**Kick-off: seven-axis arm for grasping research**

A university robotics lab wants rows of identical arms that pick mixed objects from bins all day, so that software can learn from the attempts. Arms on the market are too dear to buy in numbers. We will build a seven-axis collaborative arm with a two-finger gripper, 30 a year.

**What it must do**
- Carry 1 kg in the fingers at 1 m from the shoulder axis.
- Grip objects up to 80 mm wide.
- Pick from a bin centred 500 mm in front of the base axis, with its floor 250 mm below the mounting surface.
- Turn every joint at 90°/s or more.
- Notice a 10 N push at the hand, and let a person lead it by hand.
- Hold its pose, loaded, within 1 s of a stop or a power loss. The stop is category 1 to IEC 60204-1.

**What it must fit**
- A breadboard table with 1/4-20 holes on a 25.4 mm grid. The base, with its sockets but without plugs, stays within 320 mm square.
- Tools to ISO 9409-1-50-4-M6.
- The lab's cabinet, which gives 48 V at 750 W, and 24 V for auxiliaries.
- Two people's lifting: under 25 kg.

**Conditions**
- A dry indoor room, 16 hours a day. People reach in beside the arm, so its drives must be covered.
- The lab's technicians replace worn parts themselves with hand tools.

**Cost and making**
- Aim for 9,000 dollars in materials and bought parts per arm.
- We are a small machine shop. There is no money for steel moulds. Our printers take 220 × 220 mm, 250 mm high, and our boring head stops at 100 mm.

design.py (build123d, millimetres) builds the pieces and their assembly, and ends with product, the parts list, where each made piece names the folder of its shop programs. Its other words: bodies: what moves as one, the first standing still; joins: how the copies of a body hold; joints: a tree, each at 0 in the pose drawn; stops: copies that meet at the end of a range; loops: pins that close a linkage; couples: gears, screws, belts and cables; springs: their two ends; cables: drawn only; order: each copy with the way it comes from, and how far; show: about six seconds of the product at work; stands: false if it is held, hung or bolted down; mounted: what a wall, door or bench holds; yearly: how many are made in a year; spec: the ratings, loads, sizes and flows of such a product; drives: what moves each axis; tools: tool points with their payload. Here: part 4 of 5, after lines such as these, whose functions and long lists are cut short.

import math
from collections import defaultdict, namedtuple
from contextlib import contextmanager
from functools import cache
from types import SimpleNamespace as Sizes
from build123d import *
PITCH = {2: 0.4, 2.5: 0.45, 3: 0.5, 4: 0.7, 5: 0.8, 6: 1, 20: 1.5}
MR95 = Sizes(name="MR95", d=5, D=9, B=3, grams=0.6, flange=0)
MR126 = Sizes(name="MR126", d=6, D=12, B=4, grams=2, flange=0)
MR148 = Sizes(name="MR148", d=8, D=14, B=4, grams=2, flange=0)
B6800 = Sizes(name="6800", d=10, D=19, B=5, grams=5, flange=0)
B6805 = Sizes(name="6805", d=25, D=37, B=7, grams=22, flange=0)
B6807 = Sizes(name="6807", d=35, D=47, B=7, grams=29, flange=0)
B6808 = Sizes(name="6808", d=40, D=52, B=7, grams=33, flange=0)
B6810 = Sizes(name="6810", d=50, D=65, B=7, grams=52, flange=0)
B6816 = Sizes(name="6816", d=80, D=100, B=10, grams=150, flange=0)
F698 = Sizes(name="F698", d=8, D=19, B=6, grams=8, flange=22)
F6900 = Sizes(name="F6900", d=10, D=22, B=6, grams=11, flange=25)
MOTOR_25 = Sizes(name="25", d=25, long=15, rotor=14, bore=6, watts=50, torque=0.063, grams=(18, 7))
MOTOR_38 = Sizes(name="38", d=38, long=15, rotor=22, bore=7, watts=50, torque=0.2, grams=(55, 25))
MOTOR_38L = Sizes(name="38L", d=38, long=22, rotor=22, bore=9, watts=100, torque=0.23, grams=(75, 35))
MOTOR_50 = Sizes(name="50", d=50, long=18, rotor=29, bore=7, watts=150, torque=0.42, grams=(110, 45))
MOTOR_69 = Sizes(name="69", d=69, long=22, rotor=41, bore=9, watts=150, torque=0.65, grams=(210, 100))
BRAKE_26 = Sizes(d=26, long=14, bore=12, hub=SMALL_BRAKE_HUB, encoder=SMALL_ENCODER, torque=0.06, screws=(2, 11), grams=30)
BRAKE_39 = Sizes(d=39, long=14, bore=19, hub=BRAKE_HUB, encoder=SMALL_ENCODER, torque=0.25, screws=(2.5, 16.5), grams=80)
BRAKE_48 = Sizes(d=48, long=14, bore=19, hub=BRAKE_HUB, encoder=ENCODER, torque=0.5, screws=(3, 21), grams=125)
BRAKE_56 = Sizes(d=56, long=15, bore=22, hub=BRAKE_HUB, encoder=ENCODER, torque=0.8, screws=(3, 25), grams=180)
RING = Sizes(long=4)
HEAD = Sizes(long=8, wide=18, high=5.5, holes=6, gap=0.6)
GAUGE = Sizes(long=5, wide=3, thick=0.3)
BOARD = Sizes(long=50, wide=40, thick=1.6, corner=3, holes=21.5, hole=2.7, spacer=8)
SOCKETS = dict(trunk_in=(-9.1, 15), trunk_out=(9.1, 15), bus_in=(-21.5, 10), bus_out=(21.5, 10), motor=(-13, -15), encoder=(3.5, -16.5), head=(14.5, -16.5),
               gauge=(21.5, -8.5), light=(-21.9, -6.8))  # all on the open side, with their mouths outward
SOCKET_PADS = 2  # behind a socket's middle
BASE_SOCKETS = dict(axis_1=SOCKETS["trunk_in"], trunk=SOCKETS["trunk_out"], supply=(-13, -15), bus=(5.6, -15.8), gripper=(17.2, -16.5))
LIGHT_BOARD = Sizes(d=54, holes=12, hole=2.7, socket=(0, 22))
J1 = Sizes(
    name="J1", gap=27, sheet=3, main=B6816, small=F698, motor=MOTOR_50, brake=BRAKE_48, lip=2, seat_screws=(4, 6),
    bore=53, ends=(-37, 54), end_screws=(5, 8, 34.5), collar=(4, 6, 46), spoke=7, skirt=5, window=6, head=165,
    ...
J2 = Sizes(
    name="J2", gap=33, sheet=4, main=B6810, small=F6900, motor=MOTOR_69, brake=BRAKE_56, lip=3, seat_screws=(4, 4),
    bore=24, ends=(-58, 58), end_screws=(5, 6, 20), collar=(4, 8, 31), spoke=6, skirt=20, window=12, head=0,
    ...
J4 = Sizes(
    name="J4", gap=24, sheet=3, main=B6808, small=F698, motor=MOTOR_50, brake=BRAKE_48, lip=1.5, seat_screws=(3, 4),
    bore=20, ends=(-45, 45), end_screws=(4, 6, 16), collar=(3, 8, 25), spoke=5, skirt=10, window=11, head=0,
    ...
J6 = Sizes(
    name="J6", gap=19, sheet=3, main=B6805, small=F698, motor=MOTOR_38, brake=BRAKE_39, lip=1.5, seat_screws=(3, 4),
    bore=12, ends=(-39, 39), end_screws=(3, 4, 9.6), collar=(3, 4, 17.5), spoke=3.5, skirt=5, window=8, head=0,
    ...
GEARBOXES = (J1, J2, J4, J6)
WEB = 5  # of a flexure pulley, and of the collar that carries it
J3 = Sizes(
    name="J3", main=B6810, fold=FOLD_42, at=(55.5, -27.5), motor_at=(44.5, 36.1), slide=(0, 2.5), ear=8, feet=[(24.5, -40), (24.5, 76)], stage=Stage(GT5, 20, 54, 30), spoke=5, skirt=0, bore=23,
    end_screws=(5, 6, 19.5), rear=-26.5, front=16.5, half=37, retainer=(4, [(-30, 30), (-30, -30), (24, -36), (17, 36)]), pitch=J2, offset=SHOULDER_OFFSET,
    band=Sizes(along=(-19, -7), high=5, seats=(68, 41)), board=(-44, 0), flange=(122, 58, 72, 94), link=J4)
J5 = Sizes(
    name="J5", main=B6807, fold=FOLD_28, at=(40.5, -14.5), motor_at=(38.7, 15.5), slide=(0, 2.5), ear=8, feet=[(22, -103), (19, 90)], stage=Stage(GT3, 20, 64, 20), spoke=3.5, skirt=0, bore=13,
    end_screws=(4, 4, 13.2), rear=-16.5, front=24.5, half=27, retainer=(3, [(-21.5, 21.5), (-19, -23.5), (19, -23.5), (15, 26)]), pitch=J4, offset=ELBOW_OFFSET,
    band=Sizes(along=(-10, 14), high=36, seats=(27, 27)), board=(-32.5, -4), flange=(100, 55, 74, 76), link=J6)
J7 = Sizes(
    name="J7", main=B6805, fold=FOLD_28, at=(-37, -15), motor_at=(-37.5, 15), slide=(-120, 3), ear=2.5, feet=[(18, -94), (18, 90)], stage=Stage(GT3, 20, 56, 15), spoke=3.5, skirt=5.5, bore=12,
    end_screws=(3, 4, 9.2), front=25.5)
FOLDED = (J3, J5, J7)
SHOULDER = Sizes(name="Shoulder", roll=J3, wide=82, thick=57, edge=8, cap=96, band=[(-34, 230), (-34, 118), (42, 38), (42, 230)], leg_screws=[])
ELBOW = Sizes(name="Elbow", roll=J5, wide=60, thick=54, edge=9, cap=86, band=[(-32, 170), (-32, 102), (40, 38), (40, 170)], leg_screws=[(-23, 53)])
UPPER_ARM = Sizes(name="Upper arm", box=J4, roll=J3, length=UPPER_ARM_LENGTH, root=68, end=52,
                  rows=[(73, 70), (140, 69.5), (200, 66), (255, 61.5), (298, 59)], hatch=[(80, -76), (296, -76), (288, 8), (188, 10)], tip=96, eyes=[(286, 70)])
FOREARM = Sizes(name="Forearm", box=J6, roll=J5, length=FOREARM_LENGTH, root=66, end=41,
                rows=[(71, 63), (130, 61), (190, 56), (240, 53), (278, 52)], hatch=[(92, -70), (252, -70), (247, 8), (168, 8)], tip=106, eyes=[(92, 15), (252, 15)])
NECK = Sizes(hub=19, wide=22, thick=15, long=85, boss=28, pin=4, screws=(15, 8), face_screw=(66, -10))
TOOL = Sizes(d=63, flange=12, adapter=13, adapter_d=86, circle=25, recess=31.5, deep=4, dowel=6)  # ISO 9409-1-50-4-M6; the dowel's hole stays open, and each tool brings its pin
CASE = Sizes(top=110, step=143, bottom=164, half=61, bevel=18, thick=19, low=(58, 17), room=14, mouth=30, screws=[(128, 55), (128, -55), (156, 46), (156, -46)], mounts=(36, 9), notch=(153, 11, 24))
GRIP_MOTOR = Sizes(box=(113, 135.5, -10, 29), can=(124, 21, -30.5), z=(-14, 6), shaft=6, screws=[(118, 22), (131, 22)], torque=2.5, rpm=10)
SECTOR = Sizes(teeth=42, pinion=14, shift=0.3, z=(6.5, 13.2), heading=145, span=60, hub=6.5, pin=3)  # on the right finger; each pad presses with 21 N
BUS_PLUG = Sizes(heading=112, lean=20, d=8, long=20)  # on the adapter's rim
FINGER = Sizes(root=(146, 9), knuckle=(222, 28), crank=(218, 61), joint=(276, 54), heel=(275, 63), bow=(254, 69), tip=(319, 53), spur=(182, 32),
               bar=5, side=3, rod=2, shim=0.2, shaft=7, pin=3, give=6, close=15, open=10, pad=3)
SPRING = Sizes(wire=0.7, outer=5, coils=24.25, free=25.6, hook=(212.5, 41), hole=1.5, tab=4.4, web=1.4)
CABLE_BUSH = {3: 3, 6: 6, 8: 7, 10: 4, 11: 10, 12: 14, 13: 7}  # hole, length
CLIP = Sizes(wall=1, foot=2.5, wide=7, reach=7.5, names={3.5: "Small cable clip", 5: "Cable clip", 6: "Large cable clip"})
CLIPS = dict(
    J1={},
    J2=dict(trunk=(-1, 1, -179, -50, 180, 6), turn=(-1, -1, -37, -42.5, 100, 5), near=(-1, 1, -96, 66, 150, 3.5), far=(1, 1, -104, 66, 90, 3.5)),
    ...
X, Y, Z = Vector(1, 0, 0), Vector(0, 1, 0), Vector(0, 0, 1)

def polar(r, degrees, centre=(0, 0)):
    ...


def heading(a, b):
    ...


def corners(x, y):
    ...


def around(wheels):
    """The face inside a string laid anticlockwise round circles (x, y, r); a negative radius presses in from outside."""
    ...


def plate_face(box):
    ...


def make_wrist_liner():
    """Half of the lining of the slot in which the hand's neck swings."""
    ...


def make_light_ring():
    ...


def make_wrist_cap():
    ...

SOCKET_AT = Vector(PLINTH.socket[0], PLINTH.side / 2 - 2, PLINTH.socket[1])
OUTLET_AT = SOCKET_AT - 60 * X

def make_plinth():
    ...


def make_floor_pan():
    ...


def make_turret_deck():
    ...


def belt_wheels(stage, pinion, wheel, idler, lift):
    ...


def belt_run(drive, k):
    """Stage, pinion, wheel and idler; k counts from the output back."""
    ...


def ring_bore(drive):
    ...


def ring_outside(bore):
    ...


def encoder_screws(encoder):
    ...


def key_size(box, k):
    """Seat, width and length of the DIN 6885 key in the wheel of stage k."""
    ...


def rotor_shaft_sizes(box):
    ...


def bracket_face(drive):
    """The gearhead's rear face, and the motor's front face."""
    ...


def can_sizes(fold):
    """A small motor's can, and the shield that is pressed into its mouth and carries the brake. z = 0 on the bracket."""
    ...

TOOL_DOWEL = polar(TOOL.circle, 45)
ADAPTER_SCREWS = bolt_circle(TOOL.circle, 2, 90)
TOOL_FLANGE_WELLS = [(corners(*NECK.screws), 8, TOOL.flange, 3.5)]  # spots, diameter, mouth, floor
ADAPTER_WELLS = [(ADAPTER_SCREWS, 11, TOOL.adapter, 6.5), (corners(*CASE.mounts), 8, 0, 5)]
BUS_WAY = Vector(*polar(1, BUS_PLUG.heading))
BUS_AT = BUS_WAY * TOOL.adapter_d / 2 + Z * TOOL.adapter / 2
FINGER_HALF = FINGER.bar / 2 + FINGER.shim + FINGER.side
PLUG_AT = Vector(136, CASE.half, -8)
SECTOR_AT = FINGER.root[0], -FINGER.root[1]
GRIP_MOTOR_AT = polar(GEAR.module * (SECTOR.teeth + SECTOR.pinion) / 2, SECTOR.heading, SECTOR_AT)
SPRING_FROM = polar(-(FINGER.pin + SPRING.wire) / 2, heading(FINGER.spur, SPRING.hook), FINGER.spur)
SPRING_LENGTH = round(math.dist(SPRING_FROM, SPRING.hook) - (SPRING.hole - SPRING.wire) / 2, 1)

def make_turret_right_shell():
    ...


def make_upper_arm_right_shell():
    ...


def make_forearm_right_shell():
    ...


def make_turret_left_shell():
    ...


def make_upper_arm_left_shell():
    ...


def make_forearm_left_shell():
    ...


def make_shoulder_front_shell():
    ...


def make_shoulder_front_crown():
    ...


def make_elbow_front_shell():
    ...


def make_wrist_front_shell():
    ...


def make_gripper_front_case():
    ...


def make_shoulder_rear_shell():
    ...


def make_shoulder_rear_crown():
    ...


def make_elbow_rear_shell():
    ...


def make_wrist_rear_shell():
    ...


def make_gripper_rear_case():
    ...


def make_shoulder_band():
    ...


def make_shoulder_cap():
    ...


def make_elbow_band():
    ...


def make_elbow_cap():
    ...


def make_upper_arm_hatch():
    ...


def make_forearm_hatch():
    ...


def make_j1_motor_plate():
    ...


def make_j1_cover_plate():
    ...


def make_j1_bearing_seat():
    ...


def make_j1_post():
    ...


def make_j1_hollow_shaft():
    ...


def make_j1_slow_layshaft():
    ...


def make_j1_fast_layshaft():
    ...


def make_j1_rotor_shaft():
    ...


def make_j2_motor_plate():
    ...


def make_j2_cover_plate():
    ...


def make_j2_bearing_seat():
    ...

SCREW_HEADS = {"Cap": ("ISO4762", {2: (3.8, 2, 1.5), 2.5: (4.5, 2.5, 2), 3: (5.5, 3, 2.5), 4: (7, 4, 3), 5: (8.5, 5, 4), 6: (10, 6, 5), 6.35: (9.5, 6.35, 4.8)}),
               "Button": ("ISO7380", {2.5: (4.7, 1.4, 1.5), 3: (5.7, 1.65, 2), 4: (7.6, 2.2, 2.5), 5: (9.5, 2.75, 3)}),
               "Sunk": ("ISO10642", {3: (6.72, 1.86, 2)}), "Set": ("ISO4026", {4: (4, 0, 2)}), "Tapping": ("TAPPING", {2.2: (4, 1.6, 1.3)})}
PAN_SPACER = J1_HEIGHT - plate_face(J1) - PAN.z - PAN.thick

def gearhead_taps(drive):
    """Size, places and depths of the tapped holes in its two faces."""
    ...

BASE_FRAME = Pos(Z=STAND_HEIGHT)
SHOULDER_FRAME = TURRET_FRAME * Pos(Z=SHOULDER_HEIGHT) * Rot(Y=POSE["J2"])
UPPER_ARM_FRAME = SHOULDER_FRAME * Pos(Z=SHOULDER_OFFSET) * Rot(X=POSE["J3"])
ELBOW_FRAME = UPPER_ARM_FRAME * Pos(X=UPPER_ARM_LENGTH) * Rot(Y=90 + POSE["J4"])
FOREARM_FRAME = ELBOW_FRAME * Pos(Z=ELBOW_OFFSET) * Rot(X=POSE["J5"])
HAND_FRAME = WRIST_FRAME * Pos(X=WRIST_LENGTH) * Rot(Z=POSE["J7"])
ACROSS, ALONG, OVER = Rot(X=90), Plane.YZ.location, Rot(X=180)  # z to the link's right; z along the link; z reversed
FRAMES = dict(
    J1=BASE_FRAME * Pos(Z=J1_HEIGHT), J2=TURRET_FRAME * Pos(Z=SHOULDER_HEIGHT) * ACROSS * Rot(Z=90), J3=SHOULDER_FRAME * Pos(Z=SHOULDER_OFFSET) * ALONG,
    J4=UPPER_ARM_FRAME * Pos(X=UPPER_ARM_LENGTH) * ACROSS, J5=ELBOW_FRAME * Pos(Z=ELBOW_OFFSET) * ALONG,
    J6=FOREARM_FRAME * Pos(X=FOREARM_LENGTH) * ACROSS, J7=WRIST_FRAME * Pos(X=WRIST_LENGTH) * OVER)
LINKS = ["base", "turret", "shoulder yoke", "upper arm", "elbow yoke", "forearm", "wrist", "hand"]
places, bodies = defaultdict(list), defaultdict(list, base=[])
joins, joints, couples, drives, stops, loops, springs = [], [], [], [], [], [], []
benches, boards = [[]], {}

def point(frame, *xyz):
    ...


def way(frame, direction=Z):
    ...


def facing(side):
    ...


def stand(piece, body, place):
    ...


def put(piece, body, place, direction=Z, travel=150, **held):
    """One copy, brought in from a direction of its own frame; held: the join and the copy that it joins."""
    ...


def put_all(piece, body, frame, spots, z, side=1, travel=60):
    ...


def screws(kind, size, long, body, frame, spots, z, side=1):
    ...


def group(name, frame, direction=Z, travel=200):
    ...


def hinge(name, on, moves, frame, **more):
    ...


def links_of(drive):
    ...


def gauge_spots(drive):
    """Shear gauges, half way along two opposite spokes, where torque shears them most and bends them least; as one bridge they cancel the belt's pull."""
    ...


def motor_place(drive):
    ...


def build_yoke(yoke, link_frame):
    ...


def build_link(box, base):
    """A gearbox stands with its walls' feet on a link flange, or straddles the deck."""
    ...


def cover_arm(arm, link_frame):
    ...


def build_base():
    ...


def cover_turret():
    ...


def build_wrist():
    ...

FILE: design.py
def build_finger(side, name):
    """The drive bar closes the finger through the rod; once the inner link meets the object, the tip curls against the spring."""
    f, frame = FINGER, HAND_FRAME * facing(side)
    bar_body, link_body, tip_body, rod_body = (f"{name} {part}" for part in ("drive bar", "finger link", "fingertip", "finger rod"))
    near, far = frame * Pos(Z=-FINGER_HALF), frame * Pos(Z=FINGER_HALF - f.side)
    with group(f"{name} finger", HAND_FRAME):
        links = [put("Finger link", link_body, near)]
        pins = put_all("Finger pin", link_body, frame, [f.knuckle, f.joint, f.spur], -6)
        bar = put("Drive bar", bar_body, frame)
        tip = put("Fingertip", tip_body, frame)
        links.append(put("Finger link", link_body, far))
        with group(f"{name} rod", frame, -Z):
            rods = [put("Finger rod", rod_body, near)]
            rod_pins = put_all("Finger pin", rod_body, frame, [f.crank, f.heel], -6)
        rods.append(put("Finger rod", rod_body, far))
        joins.extend([pin, plate, "press"] for some, plates in ((pins, links), (rod_pins, rods)) for pin in some for plate in plates)
        for body, backing, a, b, ra, rb, share in ((link_body, links[0], f.knuckle, f.joint, 4.5, 4.5, 0.55), (tip_body, tip, f.joint, f.tip, 4.5, 3.5, 0.65)):
            normal = heading(a, b) - math.degrees(math.acos((ra - rb) / math.dist(a, b)))
            at = Vector(*polar(ra, normal, a)) * (1 - share) + Vector(*polar(rb, normal, b)) * share
            put("Finger pad", body, frame * Plane(at, x_dir=polar(1, normal + 90), z_dir=polar(1, normal)).location, glue=backing)
        pull = heading(f.spur, SPRING.hook)
        seat = frame * Plane(SPRING_FROM, x_dir=polar(1, pull + 90), z_dir=polar(1, pull)).location
        spring = put("Finger spring", link_body, seat, -Y, 30)
        shaft = put(f"{name.title()} finger shaft", bar_body, HAND_FRAME * Pos(f.root[0], side * f.root[1]) * Rot(Z=0 if side > 0 else -90), -Z)
        joins.append([put("Drive pin", bar_body, frame * Pos(*f.root) * ACROSS * Pos(Z=-6), -Z, 30, press=bar), shaft, "press"])
        if side < 0:
            hub = HAND_FRAME * Pos(*SECTOR_AT) * Rot(Z=SECTOR.heading)
            sector = put("Gripper sector", bar_body, hub)
            joins.append([put("Finger pin", bar_body, hub * Pos(Z=sum(SECTOR.z) / 2) * ACROSS * Pos(Z=-6), -Z, 30, press=sector), shaft, "press"])
    hinge("grip" if side > 0 else "grip twin", "hand", bar_body, frame * Pos(*f.root), **({"range": [-f.close, f.open]} if side > 0 else {}))
    hinge(f"{name} knuckle", bar_body, link_body, frame * Pos(*f.root), range=[0, f.give])
    hinge(f"{name} tip", link_body, tip_body, frame * Pos(*f.joint))
    hinge(f"{name} rod", bar_body, rod_body, frame * Pos(*f.crank))
    loops.append({"between": [rod_body, tip_body], "at": point(frame, *f.heel, 0), "axis": way(frame)})
    stops.extend({"joint": f"{name} knuckle", "at": at, "between": [pins[0], bar]} for at in (0, f.give))
    springs.append({"copy": spring, "from": [link_body, point(seat, 0, 0, 0)], "to": [bar_body, point(seat, 0, 0, SPRING_LENGTH)]})
    return shaft

def build_hand():
    flange, m, ratio = HAND_FRAME * ALONG * Pos(Z=NECK.long), GRIP_MOTOR, SECTOR.teeth / SECTOR.pinion
    adapter = flange * Pos(Z=TOOL.flange)
    screws("Sunk", 3, 6, "hand", HAND_FRAME, [NECK.face_screw], NECK.thick)
    put("Tool flange", "hand", flange)
    screws("Cap", 4, 12, "hand", flange, corners(*NECK.screws), TOOL_FLANGE_WELLS[0][3])
    with group("gripper", HAND_FRAME, X):
        half = put("Gripper rear case", "hand", HAND_FRAME)
        roots = [(FINGER.root[0], s * FINGER.root[1]) for s in (1, -1)]
        joins.extend([b, half, "press"] for b in put_all("Bush", "hand", HAND_FRAME, roots, -CASE.room, -1))
        benches[-1][-1]["from"] = way(HAND_FRAME)
        axle = HAND_FRAME * Pos(*GRIP_MOTOR_AT) * Rot(Z=SECTOR.heading + 180 + 180 / SECTOR.pinion)
        case = put("Gripper gearmotor", "hand", HAND_FRAME)
        benches[-1][-1]["put"].append(shaft := stand("Gripper gearmotor shaft", "grip motor shaft", axle * Pos(Z=m.z[1])))
        screws("Button", 3, 10, "hand", HAND_FRAME, m.screws, -CASE.thick, -1)
        small = put("Gripper pinion", "grip motor shaft", axle, glue=shaft)  # keyed; retaining compound keeps it from sliding
        left, right = build_finger(1, "left"), build_finger(-1, "right")
        with group("gripper lid", HAND_FRAME):
            half = put("Gripper front case", "hand", HAND_FRAME)
            joins.extend([b, half, "press"] for b in put_all("Bush", "hand", HAND_FRAME, roots, CASE.room))
            benches[-1][-1]["from"] = way(HAND_FRAME, -Z)
        for spot in CASE.screws:
            screws("Button", 3, 25, "hand", HAND_FRAME, [spot], -CASE.thick if spot[0] < CASE.step else -CASE.low[1], -1)
        plate = put("Gripper adapter", "hand", adapter, -Z)
        put("Tool dowel", "hand", adapter * Pos(*TOOL_DOWEL, -5), -Z, press=plate)
        screws("Cap", 4, 16, "hand", adapter, corners(*CASE.mounts), ADAPTER_WELLS[1][3], -1)
        put("Bus plug", "hand", adapter * Plane(BUS_AT, x_dir=-Z, z_dir=BUS_WAY).location * Rot(Z=-BUS_PLUG.lean))
        inlet = HAND_FRAME * Plane(PLUG_AT, x_dir=X, z_dir=Y).location
        put("Terminal plug", "hand", inlet, press=put("Gripper socket", "hand", inlet))  # plugged on, and pulled off by hand
    screws("Cap", 6, 16, "hand", adapter, ADAPTER_SCREWS, ADAPTER_WELLS[0][3])
    hinge("grip motor shaft", "hand", "grip motor shaft", axle)
    couples.extend([{"follows": "grip twin", "drive": "grip", "ratio": 1, "between": [right, left]},
                    {"follows": "grip motor shaft", "drive": "grip twin", "ratio": ratio, "between": [small, "Gripper sector-1"]}])
    drives.append({"joint": "grip", "by": [case, shaft], "rated": round(0.9 * ratio * m.torque, 1), "peak": 8, "speed": 6 * m.rpm / ratio, "brake": True})


build_base()
build_link(J2, "Turret deck-1")
build_yoke(SHOULDER, SHOULDER_FRAME)
cover_turret()
build_link(J4, "J3 link flange-1")
build_yoke(ELBOW, ELBOW_FRAME)
cover_arm(UPPER_ARM, UPPER_ARM_FRAME)
build_link(J6, "J5 link flange-1")
build_wrist()
cover_arm(FOREARM, FOREARM_FRAME)
build_hand()


# ---- Electrics
# Rails, from the supply socket (the controller, the supplies, the braking resistor and the stop button stand in their own cabinet):
#   48 V, 16 A   the motors, 700 W together; fused on the base board with 4 A for axis 1 and 12 A for the trunk, and with 4 A on boards 4 to 6 for what follows
#   24 V SAFE, 2.5 A   seven brakes of at most 0.21 A, and the gripper behind a 1 A fuse and a diode of its own; no motor can feed this rail
#   24 V AUX, 1 A   standby for the drive boards' logic only
#   12 V, 0.3 A and 3.3 V, 0.1 A   from two switching converters on each drive board: for gates and lights, and for controller, encoders and gauges
# The stop is of category 1 (IEC 60204-1). The button's contactor opens SAFE at once: the gripper stops, and the brakes, each with a Zener clamp, close in about 20 ms,
# while the motors go on braking and holding. After 0.4 s a timed gate on each board shuts its bridge off, and after 0.5 s the cabinet's delayed contact opens 48 V.
# The trunk runs from the base board to board 1, and through the hollow shafts from board 2 to board 7. Beside five cores for SAFE, AUX and CAN it has,
# each on a 6.5 A contact, three pairs of 0.5 mm2 to board 2 (11.5 A, which two would bear; the third enters by its fuse), two such pairs to board 4 (8.3 A), and one pair of 0.34 mm2 to boards 1 and 5 to 7 (3.1 A).
# Power plugs that do different jobs on one board differ in their poles; a drive board's two trunk sockets are wired alike, so either takes either lead.
# Arm and gripper each have a CAN bus, ended with 120 ohm in the cabinet and at the far end: on board 7, and in the gripper's driver. Board 1 is a stub of 0.1 m.
# Each axis has its drive board: motor on the three-phase bridge (3.5 A, 6.5 A peak), brake on a low-side switch,
# motor encoder and read head on SPI, two linked half bridges on the amplifier. Board 7 also takes the ring lights and the guide button.
# The gripper's motor has its own driver, on SAFE and CAN through the outside cable.
# A bridge's heat goes through vias, a gap pad and the heat seat into the frame; there is no fan.
# The boards lie outside the gearboxes, with all sockets and both screws open once a cover is off. In the arms no lead enters a belt train:
# they run in screwed clips on the plates' outer faces, and reach the hollow shaft under the cable guard.
# A lead that passes a shaft is drawn through with its contacts crimped on, and these then click into their housings.
POWER, MOTOR, SIGNAL, OUTSIDE = "black rubber", "#b5341f plastic", "#8f9398 plastic", "#4b4b4b plastic"
PLUS, MINUS = "red plastic", "black plastic"


def terminal(body, frame, at, out):
    """Where a lead ends, and the way in which it leaves from there."""
    return lambda d: [(body, Vector(point(frame, *at)), Vector(way(frame, out)))]


def socket(board, name, aside=0):
    x, y = (SOCKETS | BASE_SOCKETS)[name]
    out = math.copysign(1, x) * X if name in ("gauge", "light", "bus_in", "bus_out") else math.copysign(1, y) * Y
    return lambda d: terminal(*boards[board], Vector(x, y, max(d / 2, 1) + 0.2) + aside * (Y if out.X else X) - SOCKET_PADS * out, out)(d)


def inlet(aside, up):
    return terminal("base", BASE_FRAME, SOCKET_AT + (aside, -8, up), -Y)


def light_socket(k, aside):
    return terminal("wrist", places["Light board"][k], (aside, LIGHT_BOARD.socket[1], -1.2), Y)


def via(axis, *points):
    """Points in an axis's frame, on the link that carries it."""
    body, frame = ("hand", HAND_FRAME) if axis == "hand" else (LINKS[int(axis[1]) - 1], FRAMES[axis])
    return lambda d: [(body, Vector(point(frame, *p)), None) for p in points]


def clip(box, name, sense=1, aside=0, up=0):
    """Straight through a clip's eye; with sense 1 the clip's screw lies on the left."""
    plate, face, x, y, angle, eye = CLIPS[box.name][name]
    z = plate * ((plate_face(box) if face > 0 else box.gap) + face * (eye / 2 + CLIP.wall + up))
    frame = FRAMES[box.name] * Pos(x, y, z) * Rot(Z=angle)
    return lambda d: [(links_of(box)[0], Vector(point(frame, aside, s * sense * CLIP.wide / 2, 0)), Vector(way(frame, -sense * Y))) for s in (1, -1)]


def sleeve(trunk, first, last):
    """Inside a trunk's sleeve, from one of its points to another."""
    return lambda d: [(body, Vector(at), Vector(along)) for body, at, along in TRUNKS[trunk]["through"][first:last + 1]]


def motor_lead(drive, angle=0):
    if drive in FOLDED:
        return terminal(links_of(drive)[0], motor_place(drive), (drive.fold.motor.d / 2 + 0.2, 0, can_sizes(drive.fold).port), X)
    m = drive.motor
    return lambda d: via(drive.name, (*polar(m.d / 2 - 3, angle, drive.shafts[2]), rotor_shaft_sizes(drive).rotor - m.long - d / 2))(d)


def brake_seat(drive):
    if drive in FOLDED:
        return drive.fold.brake, drive.motor_at, bracket_face(drive) + can_sizes(drive.fold).top
    return drive.brake, drive.shafts[2], plate_face(drive)


def brake_lead(drive, angle):
    brake, at, z = brake_seat(drive)
    return lambda d: via(drive.name, (*polar((brake.d + d) / 2, angle, at), z + brake.long / 2))(d)


def encoder_lead(drive, angle):
    brake, at, z = brake_seat(drive)
    return lambda d: via(drive.name, (*polar((brake.encoder.d + d) / 2, angle, at), z + brake.long + brake.encoder.long / 2))(d)


def head_lead(drive):
    head = places["Encoder read head"][int(drive.name[1]) - 1]
    return lambda d: [(links_of(drive)[0], Vector(point(head, 0, 0, HEAD.high + d / 2)), None)]


def gauge_lead(drive, k=0):
    place = places[f"{drive.name} flexure pulley"][0]
    return lambda d: [(links_of(drive)[1], Vector(point(place, *gauge_spots(drive)[k], WEB + GAUGE.thick + d / 2)), None)]


def lead(d, finish, *runs):
    spots, route = [spot for run in runs for spot in run(d)], []
    for k, (body, at, out) in enumerate(spots):
        near = [spot[1] for spot in spots[max(k - 1, 0):k + 2]]
        along = sum(((b - a) / (b - a).length ** 2 for a, b in zip(near, near[1:])), Vector()) if out is None else -out if k == len(spots) - 1 else out
        route.append([body, list(at), [round(v, 4) for v in along.normalized()]])
    return {"d": d, "finish": finish, "through": route}


def gauge_link(drive):
    place, r = places[f"{drive.name} flexure pulley"][0], gauge_spots(drive)[0][0]
    route = [[links_of(drive)[1], point(place, *polar(r, a), WEB + GAUGE.thick + 0.5), way(place, Vector(*polar(1, a + 90)))] for a in (183, 240, 300, 357)]
    return {"d": 1, "finish": SIGNAL, "through": route}


OUTLET, OUTLET_BACK = terminal("base", BASE_FRAME, OUTLET_AT + 16 * Y, Y), terminal("base", BASE_FRAME, OUTLET_AT - 6 * Y, -Y)
TERMINAL = terminal("hand", HAND_FRAME, PLUG_AT + (-24, 20, 0), -X)
GRIP_INLET, GRIP_DRIVER = terminal("hand", HAND_FRAME, PLUG_AT - 6 * Y, -Y), terminal("hand", HAND_FRAME, (PLUG_AT.X - 5, GRIP_MOTOR.box[3], PLUG_AT.Z), Y)
BUS_TERMINAL = terminal("hand", HAND_FRAME, PLUG_AT + (-24, 20, 4.5), -X)
BUS_OUTSIDE, BUS_INSIDE = (terminal("hand", places["Bus plug"][0], *end) for end in (((BUS_PLUG.long, 0, BUS_PLUG.d / 2 + 1), X), ((0, 0, -5), -Z)))
# Trunks, by the board that each feeds; at axes 2, 4 and 6 the next one lies in a loose turn round the shaft, under the guard
TRUNKS = dict(
    J1=lead(4, POWER, socket("base", "axis_1"), via("J1", (11.5, 56.5, -43), (-47.5, 56.5, -43)), socket("J1", "trunk_in")),
    J2=lead(6, POWER, socket("base", "trunk"), via("J1", (35, 52.5, -44), (10.5, 14, -36), (-1.5, 0.5, -18)), via("J2", (-203, -1.5, 6.5), (-200, 1.5, -6.5),
            (-188, -13, -44.5), (-183, -22.5, -46), (-180.5, -29, -45)), clip(J2, "trunk", -1), via("J2", (-170, -71.5, -42.5), (-150.5, -74.5, -46.5),
            (-140.5, -67.5, -48.5)), socket("J2", "trunk_in")),
    J3=lead(5, POWER, socket("J2", "trunk_out"), via("J2", (-110.5, -53, -51.5), (-101.5, -58.5, -52.5), (-89.5, -60, -49), (-82.5, -59.5, -42), (-78, -58, -34.5),
            (-73.5, -55.5, -29), (-66.5, -51.5, -25.5), (-60, -48.5, -25)), clip(J2, "turn"), via("J2", (5, -38.5, -25.5), (41.5, -6.5, -23.5), (42, 31, -22),
            (15, 42, -22)), via("J3", (23, -134.5, -24.5), (19.5, -138, -6.5), (-57, -132, 1), (-69, -117.5, 5), (-52, -47.5, -42.5), (-44.5, -52, -46.5),
            (-16, -55.5, -51), (-2.5, -25, -45)), socket("J3", "trunk_in")),
    J4=lead(5, POWER, socket("J3", "trunk_out"), via("J3", (-11, 6, -39.5), (3, 1.5, -20)), via("J4", (-318.5, 3.5, -4), (-302, -10, -27), (-294, -21, -32)),
            clip(J4, "root", -1), clip(J4, "trunk"), via("J4", (-219, -33.5, -34), (-210, -24, -39)), socket("J4", "trunk_in")),
    J5=lead(3.5, POWER, socket("J4", "trunk_out"), via("J4", (-177.5, -29.5, -37.5)), clip(J4, "first", 1, -0.75), clip(J4, "last", -1, 0.75),
            via("J4", (-73.5, -28.5, -34), (-67, -28, -26.5), (-63, -28, -22.5)), clip(J4, "turn"), via("J4", (5, -40, -16), (42, -5, -12), (14.5, 36, -13)),
            via("J5", (13.5, -99.5, -19), (6.5, -101, -2.5), (-35, -103.5, 0.5), (-52.5, -89, -6), (-54.5, -74, -17), (-42, -28, -44.5), (-21.5, -38, -49),
            (-9, -37, -46), (-3.5, -22, -35.5)), socket("J5", "trunk_in")),
    J6=lead(3.5, POWER, socket("J5", "trunk_out"), via("J5", (-6, 3.5, -30), (4, -0.5, 2)), via("J6", (-298, -4, 0), (-277, -9.5, -15.5), (-262, -17, -26)),
            clip(J6, "root", -1), clip(J6, "trunk"), via("J6", (-187.5, -28, -29.5), (-182.5, -23, -33)), socket("J6", "trunk_in")),
    J7=lead(3.5, POWER, socket("J6", "trunk_out"), via("J6", (-156.5, -23.5, -33)), clip(J6, "first", 1, -0.75), clip(J6, "last", 1, -0.75),
            via("J6", (-72.5, -23, -37), (-47, -21, -15), (-41.5, -21.5, -14.5)), clip(J6, "turn"), via("J6", (7.5, -29, -11.5), (36, 1, -16.5), (16.5, 29, -14)),
            via("J7", (-103, -8.5, -17.5), (-106.5, -12.5, -2.5), (-97, -49, -3), (-70, -47.5, -28.5), (-59, -49, -32), (-24, -15, -39), (-25, -9, -39),
            (-24.5, 0.5, -38), (-21.5, 5.5, -37.5)), socket("J7", "trunk_in")),
)
CABLES = [
    *TRUNKS.values(),
    # inlet and gripper
    lead(3.5, PLUS, inlet(-1, -2), via("J1", (54, 106, -12), (33.5, 103.5, -8.5), (21, 115, -12.5), (14.5, 123, -26), (14, 115, -40)),
         socket("base", "supply", -3)),
    lead(3.5, MINUS, inlet(2.5, 0), via("J1", (58, 104, -10), (38, 102, -3), (26, 114, -8), (20, 123, -26), (20, 115, -40)), socket("base", "supply", 3)),
    lead(3, SIGNAL, inlet(-1, 2), via("J1", (53.5, 110.5, -9.5), (42.5, 111.5, -5), (34, 120, -12), (35.5, 123, -29), (35.5, 115, -40)),
         socket("base", "bus")),
    lead(2, SIGNAL, socket("base", "gripper"), via("J1", (40, 119, -44), (21.5, 122, -46.5), (7.5, 115.5, -34.5), (1, 115.5, -20.5)), OUTLET_BACK),
    lead(5, OUTSIDE, OUTLET, via("J1", (-11, 194, -25.5), (-113, 274, 7), (-111, 244, 119)), via("J2", (-45, 210.5, 44.5)), via("J3", (-0.5, 21, -108),
         (19, 91, -41), (26, 109, 16)), via("J4", (-299, 123, 0.5), (-156, 99, 10), (-130, 78, 18), (-89.5, 61, 22), (-78.5, 61, 22)),
         via("J5", (8.5, -113, -70.5), (126, 22, -28), (42, 90, 26), (22, 85, 38)), via("J6", (-253.5, 17.5, 65), (-242.5, 17.5, 65), (-93.5, 15, 55.5),
         (-82.5, 15, 56)), via("J7", (-120.5, 74.5, -15), (18, 51, -45), (28, 32, -53)), via("hand", (51.5, 56, 29), (68, 67, 6.5), (101.5, 80.5, -8)),
         TERMINAL),
    lead(2.5, SIGNAL, BUS_TERMINAL, via("hand", (84, 68, 20), (70, 24, 46)), BUS_OUTSIDE),
    # the trunks' cores for SAFE, AUX and CAN, which have sockets of their own
    lead(1.5, SIGNAL, socket("base", "bus_in"), via("J1", (1.5, 79, -51), (8.5, 74, -56.5)), sleeve("J1", 1, -2), via("J1", (-72, 57.5, -43.5)),
         socket("J1", "bus_in")),
    lead(1.5, SIGNAL, socket("base", "bus_out"), via("J1", (56.5, 63, -45)), sleeve("J2", 1, -3), via("J2", (-148.5, -37, -48)), socket("J2", "bus_in")),
    lead(1.5, SIGNAL, socket("J2", "bus_out"), via("J2", (-95, -43.5, -49)), sleeve("J3", 4, -4), via("J3", (-27.5, -32, -41.5)), socket("J3", "bus_in")),
    lead(1.5, SIGNAL, socket("J3", "bus_out"), via("J3", (-23, 29.5, -51)), sleeve("J4", 2, -3), via("J4", (-217.5, -25, -51.5), (-226.5, -13.5, -47)),
         socket("J4", "bus_in")),
    lead(1.5, SIGNAL, socket("J4", "bus_out"), via("J4", (-169, -17, -37.5)), sleeve("J5", 2, -3), via("J5", (-5, -35.5, -34.5)), socket("J5", "bus_in")),
    lead(1.5, SIGNAL, socket("J5", "bus_out"), via("J5", (-8.5, 24.5, -49), (-11, 7.5, -45.5)), sleeve("J6", 1, -4), via("J6", (-190.5, -30.5, -42.5),
         (-199.5, -14.5, -43)), socket("J6", "bus_in")),
    lead(1.5, SIGNAL, socket("J6", "bus_out"), via("J6", (-137.5, -21.5, -35.5)), sleeve("J7", 4, -3), via("J7", (-26, 14.5, -42), (-22.5, 28, -40)),
         socket("J7", "bus_in")),
    # axis 1: motor, brake, encoder, read head, gauges
    lead(3, MOTOR, socket("J1", "motor", -3), via("J1", (-46, 125, -53.5), (-31, 119.5, -55), (-14.5, 57, -55.5), (1.5, 3, -56)), motor_lead(J1, 140)),
    lead(1.5, MOTOR, socket("J1", "motor", 2), via("J1", (-55, 120.5, -38), (-37.5, 121.5, -10.5), (43, 108.5, 33.5), (85.5, 49.5, 36)), brake_lead(J1, 110)),
    lead(2, SIGNAL, socket("J1", "encoder"), via("J1", (-39.5, 120, -38.5), (-22, 119.5, -21), (54, 113.5, 32.5), (91.5, 50, 39)), encoder_lead(J1, 90)),
    lead(1.5, SIGNAL, socket("J1", "head"), via("J1", (-23, 117, -49), (-19, 102.5, -52), (-72.5, 26, -39.5), (-72.5, 15, -26), (-66, 13.5, -21.5)), head_lead(J1)),
    lead(1, SIGNAL, socket("J1", "gauge"), via("J1", (-19.5, 88, -42), (-12.5, 25.5, -45), (0, -10, -26)), via("J2", (-293, -32.5, 0.5), (-291.5, -44, -1.5),
         (-281.5, -55, -10.5), (-270, -57.5, -8)), gauge_lead(J1)),
    # axis 2
    lead(3, MOTOR, socket("J2", "motor", -3), via("J2", (-148, 19.5, -66.5)), motor_lead(J2, -58)),
    lead(1.5, MOTOR, socket("J2", "motor", 2), via("J2", (-127.5, 44.5, -45)), clip(J2, "near", 1, 1), via("J2", (-93.5, 100, -41), (-92.5, 105, -24),
         (-97, 106.5, 25), (-93, 98, 42), (-91.5, 76.5, 40)), clip(J2, "far", -1, 1), brake_lead(J2, 16)),
    lead(2, SIGNAL, socket("J2", "encoder"), via("J2", (-114.5, 35.5, -45.5)), clip(J2, "near", 1, -0.75), via("J2", (-91, 95, -43), (-98.5, 108.5, 6.5),
         (-100, 108, 13), (-101, 106, 28), (-92.5, 96, 45), (-84.5, 80.5, 45.5)), clip(J2, "far", -1, -0.75), via("J2", (-143, 62, 53)), encoder_lead(J2, 5)),
    lead(1.5, SIGNAL, socket("J2", "head"), via("J2", (-97.5, -1, -47), (-84.5, -11, -46.5), (-79.5, -53, -45), (-79.5, -54.5, -34), (-67.5, -47, -26),
         (-39.5, -35, -27.5), (1, -38.5, -30.5), (27.5, -19, -25)), head_lead(J2)),
    lead(1, SIGNAL, socket("J2", "gauge"), via("J2", (-90.5, -25.5, -48), (-82, -53.5, -43), (-79.5, -57, -30.5), (-67, -48.5, -21), (-37.5, -36.5, -22.5),
         (8, -31.5, -20), (29.5, 5, -18)), via("J3", (8, -109.5, -23), (-6, -120, -39), (-9.5, -128.5, -44)), gauge_lead(J2, 1)),
    # axis 3
    lead(3, MOTOR, socket("J3", "motor", -3), via("J3", (-73, -3.5, -41), (-52.5, 42, -28), (6.5, 60.5, -22.5), (32, 66, -20)), motor_lead(J3)),
    lead(1.5, MOTOR, socket("J3", "motor", 2), via("J3", (-69, -2, -40), (-48, 39, -24.5), (5, 49, -6.5)), brake_lead(J3, 150)),
    lead(1.5, SIGNAL, socket("J3", "encoder"), via("J3", (-67, 2, -38), (-69, 1.5, -34), (-52, 43, -21), (5.5, 47, -0.5)), encoder_lead(J3, 150)),
    lead(1.5, SIGNAL, socket("J3", "head"), via("J3", (-67.5, 25.5, -41.5), (-33.5, 42, -45)), head_lead(J3)),
    lead(1, SIGNAL, socket("J3", "gauge"), via("J3", (-46, 29.5, -40.5), (-8, 9.5, -37.5), (-0.5, 8, -21)), via("J4", (-348.5, 6, -6), (-341.5, 0, -11.5),
         (-341, 0, -22), (-340.5, 0, -28), (-344, 0, -31.5)), gauge_lead(J3)),
    # axis 4
    lead(3, MOTOR, socket("J4", "motor", -3), via("J4", (-223.5, 27, -43.5), (-236.5, 22.5, -52)), motor_lead(J4, 30)),
    lead(1.5, MOTOR, socket("J4", "motor", 2), via("J4", (-208.5, 20.5, -39.5)), clip(J4, "near", 1, 1), via("J4", (-212.5, 52.5, -29.5), (-211, 60, -17.5),
         (-200, 59.5, 18), (-201, 53, 29.5)), clip(J4, "far", 1, -1), via("J4", (-229, 16.5, 33)), brake_lead(J4, 20)),
    lead(2, SIGNAL, socket("J4", "encoder"), via("J4", (-196.5, 21.5, -37.5)), clip(J4, "near", 1, -0.75), via("J4", (-209.5, 52, -30), (-205.5, 60, -18.5),
         (-196.5, 58.5, 18.5), (-197.5, 52.5, 30.5)), clip(J4, "far", 1, 0.75), via("J4", (-230.5, 13, 42.5)), encoder_lead(J4, 20)),
    lead(1.5, SIGNAL, socket("J4", "head"), via("J4", (-175.5, 24.5, -37), (-165, 16, -35), (-167.5, -20, -32.5)), clip(J4, "first", 1, 1.75),
         clip(J4, "last", -1, -1.75), via("J4", (-67.5, -24, -34), (-65, -24.5, -22), (-61, -21.5, -16.5), (-32.5, -17.5, -17), (0, -30.5, -19.5),
         (28.5, -15, -13.5)), head_lead(J4)),
    lead(1, SIGNAL, socket("J4", "gauge"), via("J4", (-168, 0.5, -36.5), (-166, -19.5, -33.5)), clip(J4, "first", 1, 1.3, 1.4), clip(J4, "last", -1, -1.3, 1.4),
         via("J4", (-74, -26, -35), (-65, -26, -22), (-50, -25.5, -13), (-38, -24, -11), (-28.5, -25, -10.5), (8, -24, -10.5), (24, 3, -7.5)),
         via("J5", (1, -77.5, -17), (-6, -84.5, -27.5), (-10.5, -93.5, -33)), gauge_lead(J4, 1)),
    # axis 5
    lead(2, MOTOR, socket("J5", "motor", -3), via("J5", (-53, -17, -30.5), (-47, 10.5, -23), (-24.5, 37, -25.5), (24.5, 39, -23), (35, 35.5, -18.5)), motor_lead(J5)),
    lead(1.5, MOTOR, socket("J5", "motor", 2), via("J5", (-54, -9.5, -30.5), (-46, 16.5, -22), (-22.5, 35, -21), (-1, 40, -9), (13.5, 44.5, -1.5), (26.5, 42, 0.5)),
         brake_lead(J5, 120)),
    lead(1.5, SIGNAL, socket("J5", "encoder"), via("J5", (-54.5, 5, -30), (-48.5, 21, -23.5), (-21.5, 37, -21), (-1, 41.5, -7.5), (14.5, 45, 1.5), (27, 41.5, 5.5),
         (32, 30.5, 8.5)), encoder_lead(J5, 120)),
    lead(1.5, SIGNAL, socket("J5", "head"), via("J5", (-54.5, 13.5, -45.5), (-31, 24, -43.5)), head_lead(J5)),
    lead(1, SIGNAL, socket("J5", "gauge"), via("J5", (-35, 25, -30.5), (-2, 6.5, -27), (2, 3, -12)), via("J6", (-310, 2, 0.5), (-302, 0, -7.5), (-302.5, 0, -13),
         (-303, 0, -21), (-305, 0, -22.5)), gauge_lead(J5)),
    # axis 6
    lead(2.5, MOTOR, socket("J6", "motor", -3), via("J6", (-194, 25, -38.5), (-208, 19.5, -44)), motor_lead(J6, 35)),
    lead(1.5, MOTOR, socket("J6", "motor", 2), via("J6", (-182, 20.5, -32.5)), clip(J6, "near", 1, 1), via("J6", (-188, 47, -24.5), (-188, 52.5, -14),
         (-181.5, 52, 14), (-181, 47, 24.5)), clip(J6, "far", 1, -1), via("J6", (-201, 14.5, 28)), brake_lead(J6, 20)),
    lead(2, SIGNAL, socket("J6", "encoder"), via("J6", (-168, 20, -33)), clip(J6, "near", 1, -0.75), via("J6", (-186, 47.5, -24), (-185.5, 53.5, -9),
         (-177.5, 51.5, 11), (-178, 47, 25)), clip(J6, "far", 1, 0.75), via("J6", (-203.5, 11, 37)), encoder_lead(J6, 25)),
    lead(1.5, SIGNAL, socket("J6", "head"), via("J6", (-143.5, 27, -30.5), (-136, 11, -28.5), (-145, -14.5, -27)), clip(J6, "first", 1, 1.75),
         clip(J6, "last", 1, 1.75), via("J6", (-65.5, -16.5, -34.5), (-57.5, -17.5, -26.5), (-53, -19, -14.5), (-45.5, -25, -13), (-40.5, -25, -16),
         (-31, -10.5, -17), (4.5, -15, -7), (16, -8.5, -9.5)), head_lead(J6)),
    lead(1, SIGNAL, socket("J6", "gauge"), via("J6", (-141.5, 1.5, -32), (-143.5, -17.5, -29)), clip(J6, "first", 1, 1.3, 1.4), clip(J6, "last", 1, 1.3, 1.4),
         via("J6", (-61.5, -19, -32.5), (-53, -19.5, -20), (-41.5, -14, -4.5), (-22, -14.5, -6.5), (4.5, -15.5, -5.5), (17.5, 2.5, -4.5)),
         via("J7", (-88, 0.5, -13.5), (-93, 7, -21), (-99.5, 10.5, -25)), gauge_lead(J6, 1)),
    # axis 7
    lead(2, MOTOR, socket("J7", "motor", 3), via("J7", (26, 13, -36), (32.5, 22.5, -32), (17.5, 39.5, -29), (-8, 41, -33), (-33.5, 43.5, -35.5), (-41, 41, -17)),
         motor_lead(J7)),
    lead(1.5, MOTOR, socket("J7", "motor", -2), via("J7", (26, 15.5, -36), (33, 23.5, -34.5), (17.5, 38, -32), (-1.5, 42, -33.5), (-30, 43, -28), (-39, 40.5, -16),
         (-42, 33.5, -5)), brake_lead(J7, 110)),
    lead(1.5, SIGNAL, socket("J7", "encoder"), via("J7", (28.5, 2, -35.5), (35, 19.5, -36), (19.5, 35.5, -35.5), (-0.5, 41, -37.5), (-34, 41, -33.5),
         (-44, 41.5, -14), (-43, 34.5, 3)), encoder_lead(J7, 110)),
    lead(1.5, SIGNAL, socket("J7", "head"), via("J7", (22.5, -8.5, -35.5)), head_lead(J7)),
    lead(1, SIGNAL, socket("J7", "gauge"), via("J7", (16, -36, -31.5), (15.5, -17.5, -30.5), (4.5, -2.5, -30.5), (4, 0, -27)), via("hand", (-1.5, -0.5, -20),
         (8, 0, -34.5)), gauge_lead(J7)),
    # ring lights and guide button
    lead(0.9, PLUS, socket("J7", "light", 1), via("J7", (-1, 27, -36.5), (-30, 33, -35), (-94.5, 51, -32.5)), light_socket(0, -0.5)),
    lead(0.9, MINUS, socket("J7", "light"), via("J7", (-1, 28, -39.5), (-12, 29.5, -39), (-44, 36.5, -39), (-94.5, 53, -31)), light_socket(0, 0.5)),
    lead(0.9, PLUS, socket("J7", "light", 1), via("J7", (-0.5, 27.5, -36), (-21.5, 23.5, -36), (-23.5, -23, -33.5), (-50, -42, -31.5), (-78.5, -49.5, 10.5),
         (-99, -53, 30.5)), light_socket(1, -0.5)),
    lead(0.9, MINUS, socket("J7", "light"), via("J7", (0, 27.5, -38), (-22, 25, -35.5), (-20.5, -20, -31.5), (-49, -42.5, -30.5), (-80, -51, 10.5),
         (-98.5, -51.5, 29)), light_socket(1, 0.5)),
    lead(0.9, SIGNAL, socket("J7", "light", -1), via("J7", (15, 25, -42), (22, 17, -39), (25, 7.5, -38), (29, 0, -38.5))),
    lead(0.9, MINUS, socket("J7", "light"), via("J7", (14, 31, -37.5), (30, 28.5, -38.5), (35, 12, -37.5), (33, 0, -38.5))),
    # inside the gripper, and between the gauges
    lead(2.5, MOTOR, GRIP_INLET, GRIP_DRIVER),
    lead(1.5, SIGNAL, BUS_INSIDE, via("hand", (103.5, -4, 10), (106, -1, -2), (112.8, 0, -5))),
    *[gauge_link(drive) for drive in (J1, J2, J3, J4, J5, J6, J7)],
]


# ---- Parts list
def female(size, spots, start, end):
    return [{"male": False, "d": size, "pitch": PITCH[size], "from": [*p, start], "to": [*p, end]} for p in spots]


def male(size, long):
    return [{"male": True, "d": size, "pitch": PITCH[size], "from": [0, 0, 0], "to": [0, 0, -long]}]


def unit(name, material, finish, grams, threads=None):
    return {"bought": name, "material": material, "finish": finish, "grams": grams, **({"threads": threads} if threads else {})}


def belt_unit(drive, k):
    run = belt_run(drive, k)
    kind, width = run[0].belt, run[0].width
    long = kind.pitch * round(around(belt_wheels(*run, kind.line)).face().outer_wire().length / kind.pitch)
    return unit(f"timing belt {long}-{kind.name}-{width}, chloroprene with glass cords", "rubber", "black rubber", round(long * width * kind.pitch * 8e-4, 1))

def bought_pieces():
    parts = {name: {"bought": f"{SCREW_HEADS[name.split()[0]][0]} {name.split()[-1]}"} for name in places if " screw M" in name}
    parts |= {name: {"bought": f"ISO2338 {name.split()[-1]}"} for name in places if name.startswith("Dowel")}
    for b in (MR95, MR126, MR148, B6800, B6805, B6807, B6808, B6810, B6816, F698, F6900):
        for ring, share in (("inner", 0.35), ("outer", 0.65)):
            parts[f"Bearing {b.name} {ring} ring"] = unit(f"sealed ball bearing {b.name}-2RS, {b.d} x {b.D} x {b.B}", "bearing steel 100Cr6", "steel", round(b.grams * share, 1))
    for m in (MOTOR_25, MOTOR_38, MOTOR_38L, MOTOR_50, MOTOR_69):
        motor = f"frameless brushless motor {m.d} x {m.long}, 48 V {m.watts} W, {m.torque} N m"
        parts[f"Motor stator {m.name}"], parts[f"Motor rotor {m.name}"] = unit(motor, "steel", "copper", m.grams[0]), unit(motor, "steel", "blackened steel", m.grams[1])
    for b in (BRAKE_26, BRAKE_39, BRAKE_48, BRAKE_56):
        brake = f"thin spring-applied brake {b.d} x {b.long} with square hub, 24 V 5 W, {b.torque} N m"
        parts[f"Brake {b.d}"] = unit(brake, "steel", "blackened steel", b.grams, female(b.encoder.screws[0], encoder_screws(b.encoder), b.long, b.long - b.encoder.thread))
        parts[f"Brake hub {b.d}"] = unit(brake, "steel", "steel", 1.5 if b is BRAKE_26 else 4)
    for box in GEARBOXES:
        d = box.main.D
        parts[f"Shim {d}"] = unit(f"precision shim ring {d - 4} x {d}, from a set of 0.05 to 0.6 in steps of 0.025", "steel", "steel", round(0.014 * d, 1))
        for k in range(3):
            parts[f"{box.name} belt {3 - k}"] = belt_unit(box, k)
        for k in (1, 2):
            (_, wide, long), stage = key_size(box, k), box.stages[k]
            parts[f"Key {wide}x{long}"] = unit(f"parallel key DIN 6885 A {wide} x {wide} x {long}", "steel C45", "steel", round(wide * wide * long * 0.0074, 1))
            roller = f"flanged idler roller {2 * stage.belt.idler} x {stage.width + 1} on ball bearings, axle tapped M4"
            parts[f"Idler {stage.width}"] = unit(roller, "steel", "aluminium", round((6 + stage.width) * (stage.belt.idler / 10) ** 2), female(4, [(0, 0)], 0, 7))
    for drive in FOLDED:
        n, fold, stage, shaft = drive.name, drive.fold, drive.fold.stage, round(0.3 * drive.fold.shaft ** 2)
        name = f"planetary gearbox {fold.d} x {fold.long}, {fold.stages} stages, {fold.ratio}:1, {fold.rated} N m, with input shaft and long keyed output shaft"
        parts[f"{n} gearhead"] = unit(name, "steel", "blackened steel", fold.grams - shaft - fold.axle, [t for taps in gearhead_taps(drive) for t in female(*taps)])
        parts[f"{n} gearhead shaft"], parts[f"{n} gearhead input"] = unit(name, "steel", "steel", shaft), unit(name, "steel", "steel", fold.axle)
        parts[f"{n} belt"], parts[f"{n} short belt"] = belt_unit(drive, 0), belt_unit(drive, 1)
        pulley = f"flanged timing pulley {stage.pinion}-{stage.belt.name}-{stage.width}, D-bore {fold.axle}"
        parts[f"Pulley {stage.belt.name}"] = unit(pulley, "aluminium 6061-T6", "aluminium", stage.belt.pitch)
    for bore in {ring_bore(drive) for drive in GEARBOXES + FOLDED}:
        parts[f"Magnet ring {bore}"] = unit(f"two-track encoder magnet ring {bore} x {ring_outside(bore)} x {RING.long}", "steel", "blackened steel", round(0.3 * bore))
    for eye, name in CLIP.names.items():
        parts[name] = unit(f"nylon P-clip for {eye} mm, M3", "PA6", "white plastic", 0.3)
    for d, long in CABLE_BUSH.items():
        parts[f"Cable bush {d}"] = unit(f"rubber cable sleeve for a {d} mm hole, cut to {long}", "rubber NBR", "black rubber", round(d * long * 0.0016, 2))
    gripper = f"DC servo motor 24 V 8 W with worm gearhead, {GRIP_MOTOR.torque} N m at {GRIP_MOTOR.rpm} rpm, encoder and driver"
    return parts | {
        "Gripper gearmotor": unit(gripper, "steel", "steel", 95, female(3, GRIP_MOTOR.screws, GRIP_MOTOR.z[0], GRIP_MOTOR.z[0] + 7)),
        "Gripper gearmotor shaft": unit(gripper, "steel", "steel", 6),
        "Motor encoder": unit("on-axis magnetic encoder module 37 mm, 14 bit, 3.3 V", "ABS", "black plastic", 9),
        "Encoder read head": unit("absolute magnetic encoder read head, 17 bit, 3.3 V", "ABS", "#1f5fa8 plastic", 2),
        "Strain gauge": unit("foil shear strain gauge, half bridge of two grids at 45 degrees, 350 ohm", "copper", "copper", 0.02),
        "Pan spacer": unit(f"hexagon standoff M3 x {PAN_SPACER:g}, male and female", "brass C360", "brass", 6, male(3, 3) + female(3, [(0, 0)], PAN_SPACER, PAN_SPACER - 6)),
        "Supply socket": unit("circular panel socket M20, 8 poles and earth, 60 V 20 A", "brass C360", "chrome", 40, male(20, 10)),
        "Gripper socket": unit("panel socket M6, 4 poles, 30 V 2 A", "brass C360", "chrome", 8, male(6, 6)),
        "Terminal plug": unit("screw terminal plug, 4 poles, 30 V 2 A", "PA6", "#5fae6e plastic", 6),
        "Bus plug": unit("angled plug with panel socket M5, 3 poles, 30 V 1 A", "PA6", "black plastic", 4, male(5, 5)),
        "Foot screw": unit("socket cap screw 1/4-20 x 1", "steel", "steel", 8) | {"hosted": True}, "Foot washer": {"bought": "ISO7089 M6"},
        "Guide button": unit("low snap-in push button 16 mm, 24 V 50 mA", "ABS", "#4a4a4a plastic", 4),
        "Small motor encoder": unit("on-axis magnetic encoder module 24 mm, 14 bit, 3.3 V", "ABS", "black plastic", 4),
        "Board spacer": unit(f"hexagon standoff M2.5 x {BOARD.spacer}, male and female", "brass C360", "brass", 0.6, male(2.5, 3) + female(2.5, [(0, 0)], BOARD.spacer, BOARD.spacer - 5)),
        "Gap pad": unit("self-adhesive thermal gap pad, 1 mm, 5 W/mK, insulating", "silicone", "#7f93b0 plastic", 0.5),
        "Bush": unit("flanged plain bush 5 x 7 x 3.7", "sintered bronze", "brass", 0.7),
        "Encoder magnet": {"bought": "MAGNET 4x2"}, "Tapping screw": {"bought": "TAPPING 2.2x6.5"},
        "Cross pin": {"bought": "ISO2338 4x36"}, "Finger pin": {"bought": "ISO2338 3x12"}, "Tool dowel": {"bought": "ISO2338 6x12"},
        "Drive pin": {"bought": "ISO2338 2.5x12"}}


def folder(name):
    return name.lower().replace(" ", "_")


WHITE, GREY, OLIVE, BRONZE = "#f1f0ec plastic", "#8d8a83 plastic", "#857f68 paint", "#6f6454 paint"
MADE = {
    ("aluminium A356", "aluminium"): ["Plinth"],
    ("ABS", WHITE): ["Turret right shell", "Upper arm right shell", "Forearm right shell", "Turret left shell", "Upper arm left shell",
        "Forearm left shell", "Shoulder front shell", "Shoulder front crown", "Elbow front shell", "Wrist front shell",
        "Shoulder rear shell", "Shoulder rear crown", "Elbow rear shell", "Wrist rear shell", "Shoulder cap", "Elbow cap",
        "Wrist cap", "Wrist liner", "J2 tongue cover", "J4 tongue cover", "J6 tongue cover", "J2 cable guard", "J4 cable guard", "J6 cable guard"],
    ("aluminium 6061-T6", BRONZE): ["Gripper front case", "Gripper rear case"],
    ("ABS", GREY): ["Shoulder band", "Elbow band", "Upper arm hatch", "Forearm hatch"],
    ("PETG", "#b9b2ff plastic"): ["Light ring"],
    ("aluminium 5052-H32", "aluminium"): ["Floor pan", "J1 motor plate", "J1 cover plate", "J2 motor plate", "J2 cover plate", "J2 cheek",
        "J4 motor plate", "J4 cover plate", "J4 cheek", "J6 motor plate", "J6 cover plate", "J6 cheek", "J1 belt flange",
        "J2 belt flange", "J3 belt flange", "J4 belt flange", "J5 belt flange", "J6 belt flange", "J7 belt flange",
        "J3 retainer", "J5 retainer", "J3 motor bracket", "J5 motor bracket", "J7 motor bracket"],
    ("aluminium 6061-T6", "aluminium"): ["J1 bearing seat", "J1 post", "J2 bearing seat", "J2 side wall", "J4 bearing seat", "J4 side wall", "J6 bearing seat",
        "J6 side wall", "Turret deck", "Wrist post", "Pinion bridge 5GT", "Pinion bridge 3GT",
        "Motor cup 50", "Motor cup 69", "Motor cup 38", "J3 housing", "J3 bearing spacer", "J5 housing", "J5 bearing spacer",
        "Wrist drive plate", "Wrist sensor plate", "Tool flange", "Gripper adapter", "Drive bar", "Finger rod",
        "Wrist pinion bridge", "J3 carriage", "Motor can 38L", "Motor shield 38L", "Motor can 25", "Motor shield 25", "Heat seat", "Arched heat seat"],
    ("aluminium 7075-T6", "aluminium"): ["J1 hollow shaft", "J2 hollow shaft", "J4 hollow shaft", "J6 hollow shaft", "J1 flexure pulley", "J2 flexure pulley",
        "J3 flexure pulley", "J4 flexure pulley", "J5 flexure pulley", "J6 flexure pulley", "J7 flexure pulley", "Wheel 64",
        "Wheel 72", "Wheel 75", "Wheel 96", "Wheel 50", "Eccentric 19", "Eccentric 22", "J3 hollow shaft", "J5 hollow shaft",
        "J7 hollow shaft"],
    ("alloy steel 42CrMo4", "steel"): ["J1 slow layshaft", "J1 fast layshaft", "J2 slow layshaft", "J2 fast layshaft", "J4 slow layshaft", "J4 fast layshaft",
        "J6 slow layshaft", "J6 fast layshaft"],
    ("case-hardening steel 16MnCr5", "steel"): ["Gripper pinion", "Gripper sector", "Left finger shaft", "Right finger shaft"],
    ("stainless steel 303", "steel"): ["J1 rotor shaft", "J2 rotor shaft", "J4 rotor shaft", "J6 rotor shaft", "Motor pinion 5GT", "Motor pinion 3GT",
        "Wrist pinion", "Motor shaft 38L", "Motor shaft 25"],
    ("aluminium 6061-T6", "black paint"): ["J3 link flange", "J5 link flange"],
    ("aluminium 6061-T6", "#f1f0ec paint"): ["Hand neck"],
    ("aluminium 6061-T6", "#9a9582 paint"): ["Finger link"],
    ("aluminium 6061-T6", OLIVE): ["Fingertip"],
    ("rubber NBR", "#6b644a plastic"): ["Finger pad"],
    ("stainless steel 304", "steel"): ["Finger spring"],
    ("FR4", "#1c6b3a plastic"): ["Drive board", "Base board", "Light board"],
}


def copies(name, piece):
    return [place * piece for place in places[name]]


if __name__ == "__main__":
    assembly = Compound(children=[
        *copies("Plinth", make_plinth()),  # Plinth
        *copies("Turret right shell", make_turret_right_shell()),  # Turret right shell
        *copies("Upper arm right shell", make_upper_arm_right_shell()),  # Upper arm right shell
        *copies("Forearm right shell", make_forearm_right_shell()),  # Forearm right shell
        *copies("Turret left shell", make_turret_left_shell()),  # Turret left shell
        *copies("Upper arm left shell", make_upper_arm_left_shell()),  # Upper arm left shell
        *copies("Forearm left shell", make_forearm_left_shell()),  # Forearm left shell
        *copies("Shoulder front shell", make_shoulder_front_shell()),  # Shoulder front shell
        *copies("Shoulder front crown", make_shoulder_front_crown()),  # Shoulder front crown
        *copies("Elbow front shell", make_elbow_front_shell()),  # Elbow front shell
        *copies("Wrist front shell", make_wrist_front_shell()),  # Wrist front shell
        *copies("Gripper front case", make_gripper_front_case()),  # Gripper front case
        *copies("Shoulder rear shell", make_shoulder_rear_shell()),  # Shoulder rear shell
        *copies("Shoulder rear crown", make_shoulder_rear_crown()),  # Shoulder rear crown
        *copies("Elbow rear shell", make_elbow_rear_shell()),  # Elbow rear shell
        *copies("Wrist rear shell", make_wrist_rear_shell()),  # Wrist rear shell
        *copies("Gripper rear case", make_gripper_rear_case()),  # Gripper rear case
        *copies("Shoulder band", make_shoulder_band()),  # Shoulder band
        *copies("Shoulder cap", make_shoulder_cap()),  # Shoulder cap
        *copies("Elbow band", make_elbow_band()),  # Elbow band
        *copies("Elbow cap", make_elbow_cap()),  # Elbow cap
        *copies("Upper arm hatch", make_upper_arm_hatch()),  # Upper arm hatch
        *copies("Forearm hatch", make_forearm_hatch()),  # Forearm hatch
        *copies("Light ring", make_light_ring()),  # Light ring
        *copies("Wrist cap", make_wrist_cap()),  # Wrist cap
        *copies("Wrist liner", make_wrist_liner()),  # Wrist liner
        *copies("Floor pan", make_floor_pan()),  # Floor pan
        *copies("Turret deck", make_turret_deck()),  # Turret deck
        *copies("J1 motor plate", make_j1_motor_plate()),  # J1 motor plate
        *copies("J1 cover plate", make_j1_cover_plate()),  # J1 cover plate
        *copies("J1 bearing seat", make_j1_bearing_seat()),  # J1 bearing seat
        *copies("J1 post", make_j1_post()),  # J1 post
        *copies("J1 hollow shaft", make_j1_hollow_shaft()),  # J1 hollow shaft
        *copies("J1 slow layshaft", make_j1_slow_layshaft()),  # J1 slow layshaft
        *copies("J1 fast layshaft", make_j1_fast_layshaft()),  # J1 fast layshaft
        *copies("J1 rotor shaft", make_j1_rotor_shaft()),  # J1 rotor shaft
        *copies("J2 motor plate", make_j2_motor_plate()),  # J2 motor plate
        *copies("J2 cover plate", make_j2_cover_plate()),  # J2 cover plate
        *copies("J2 bearing seat", make_j2_bearing_seat()),  # J2 bearing seat
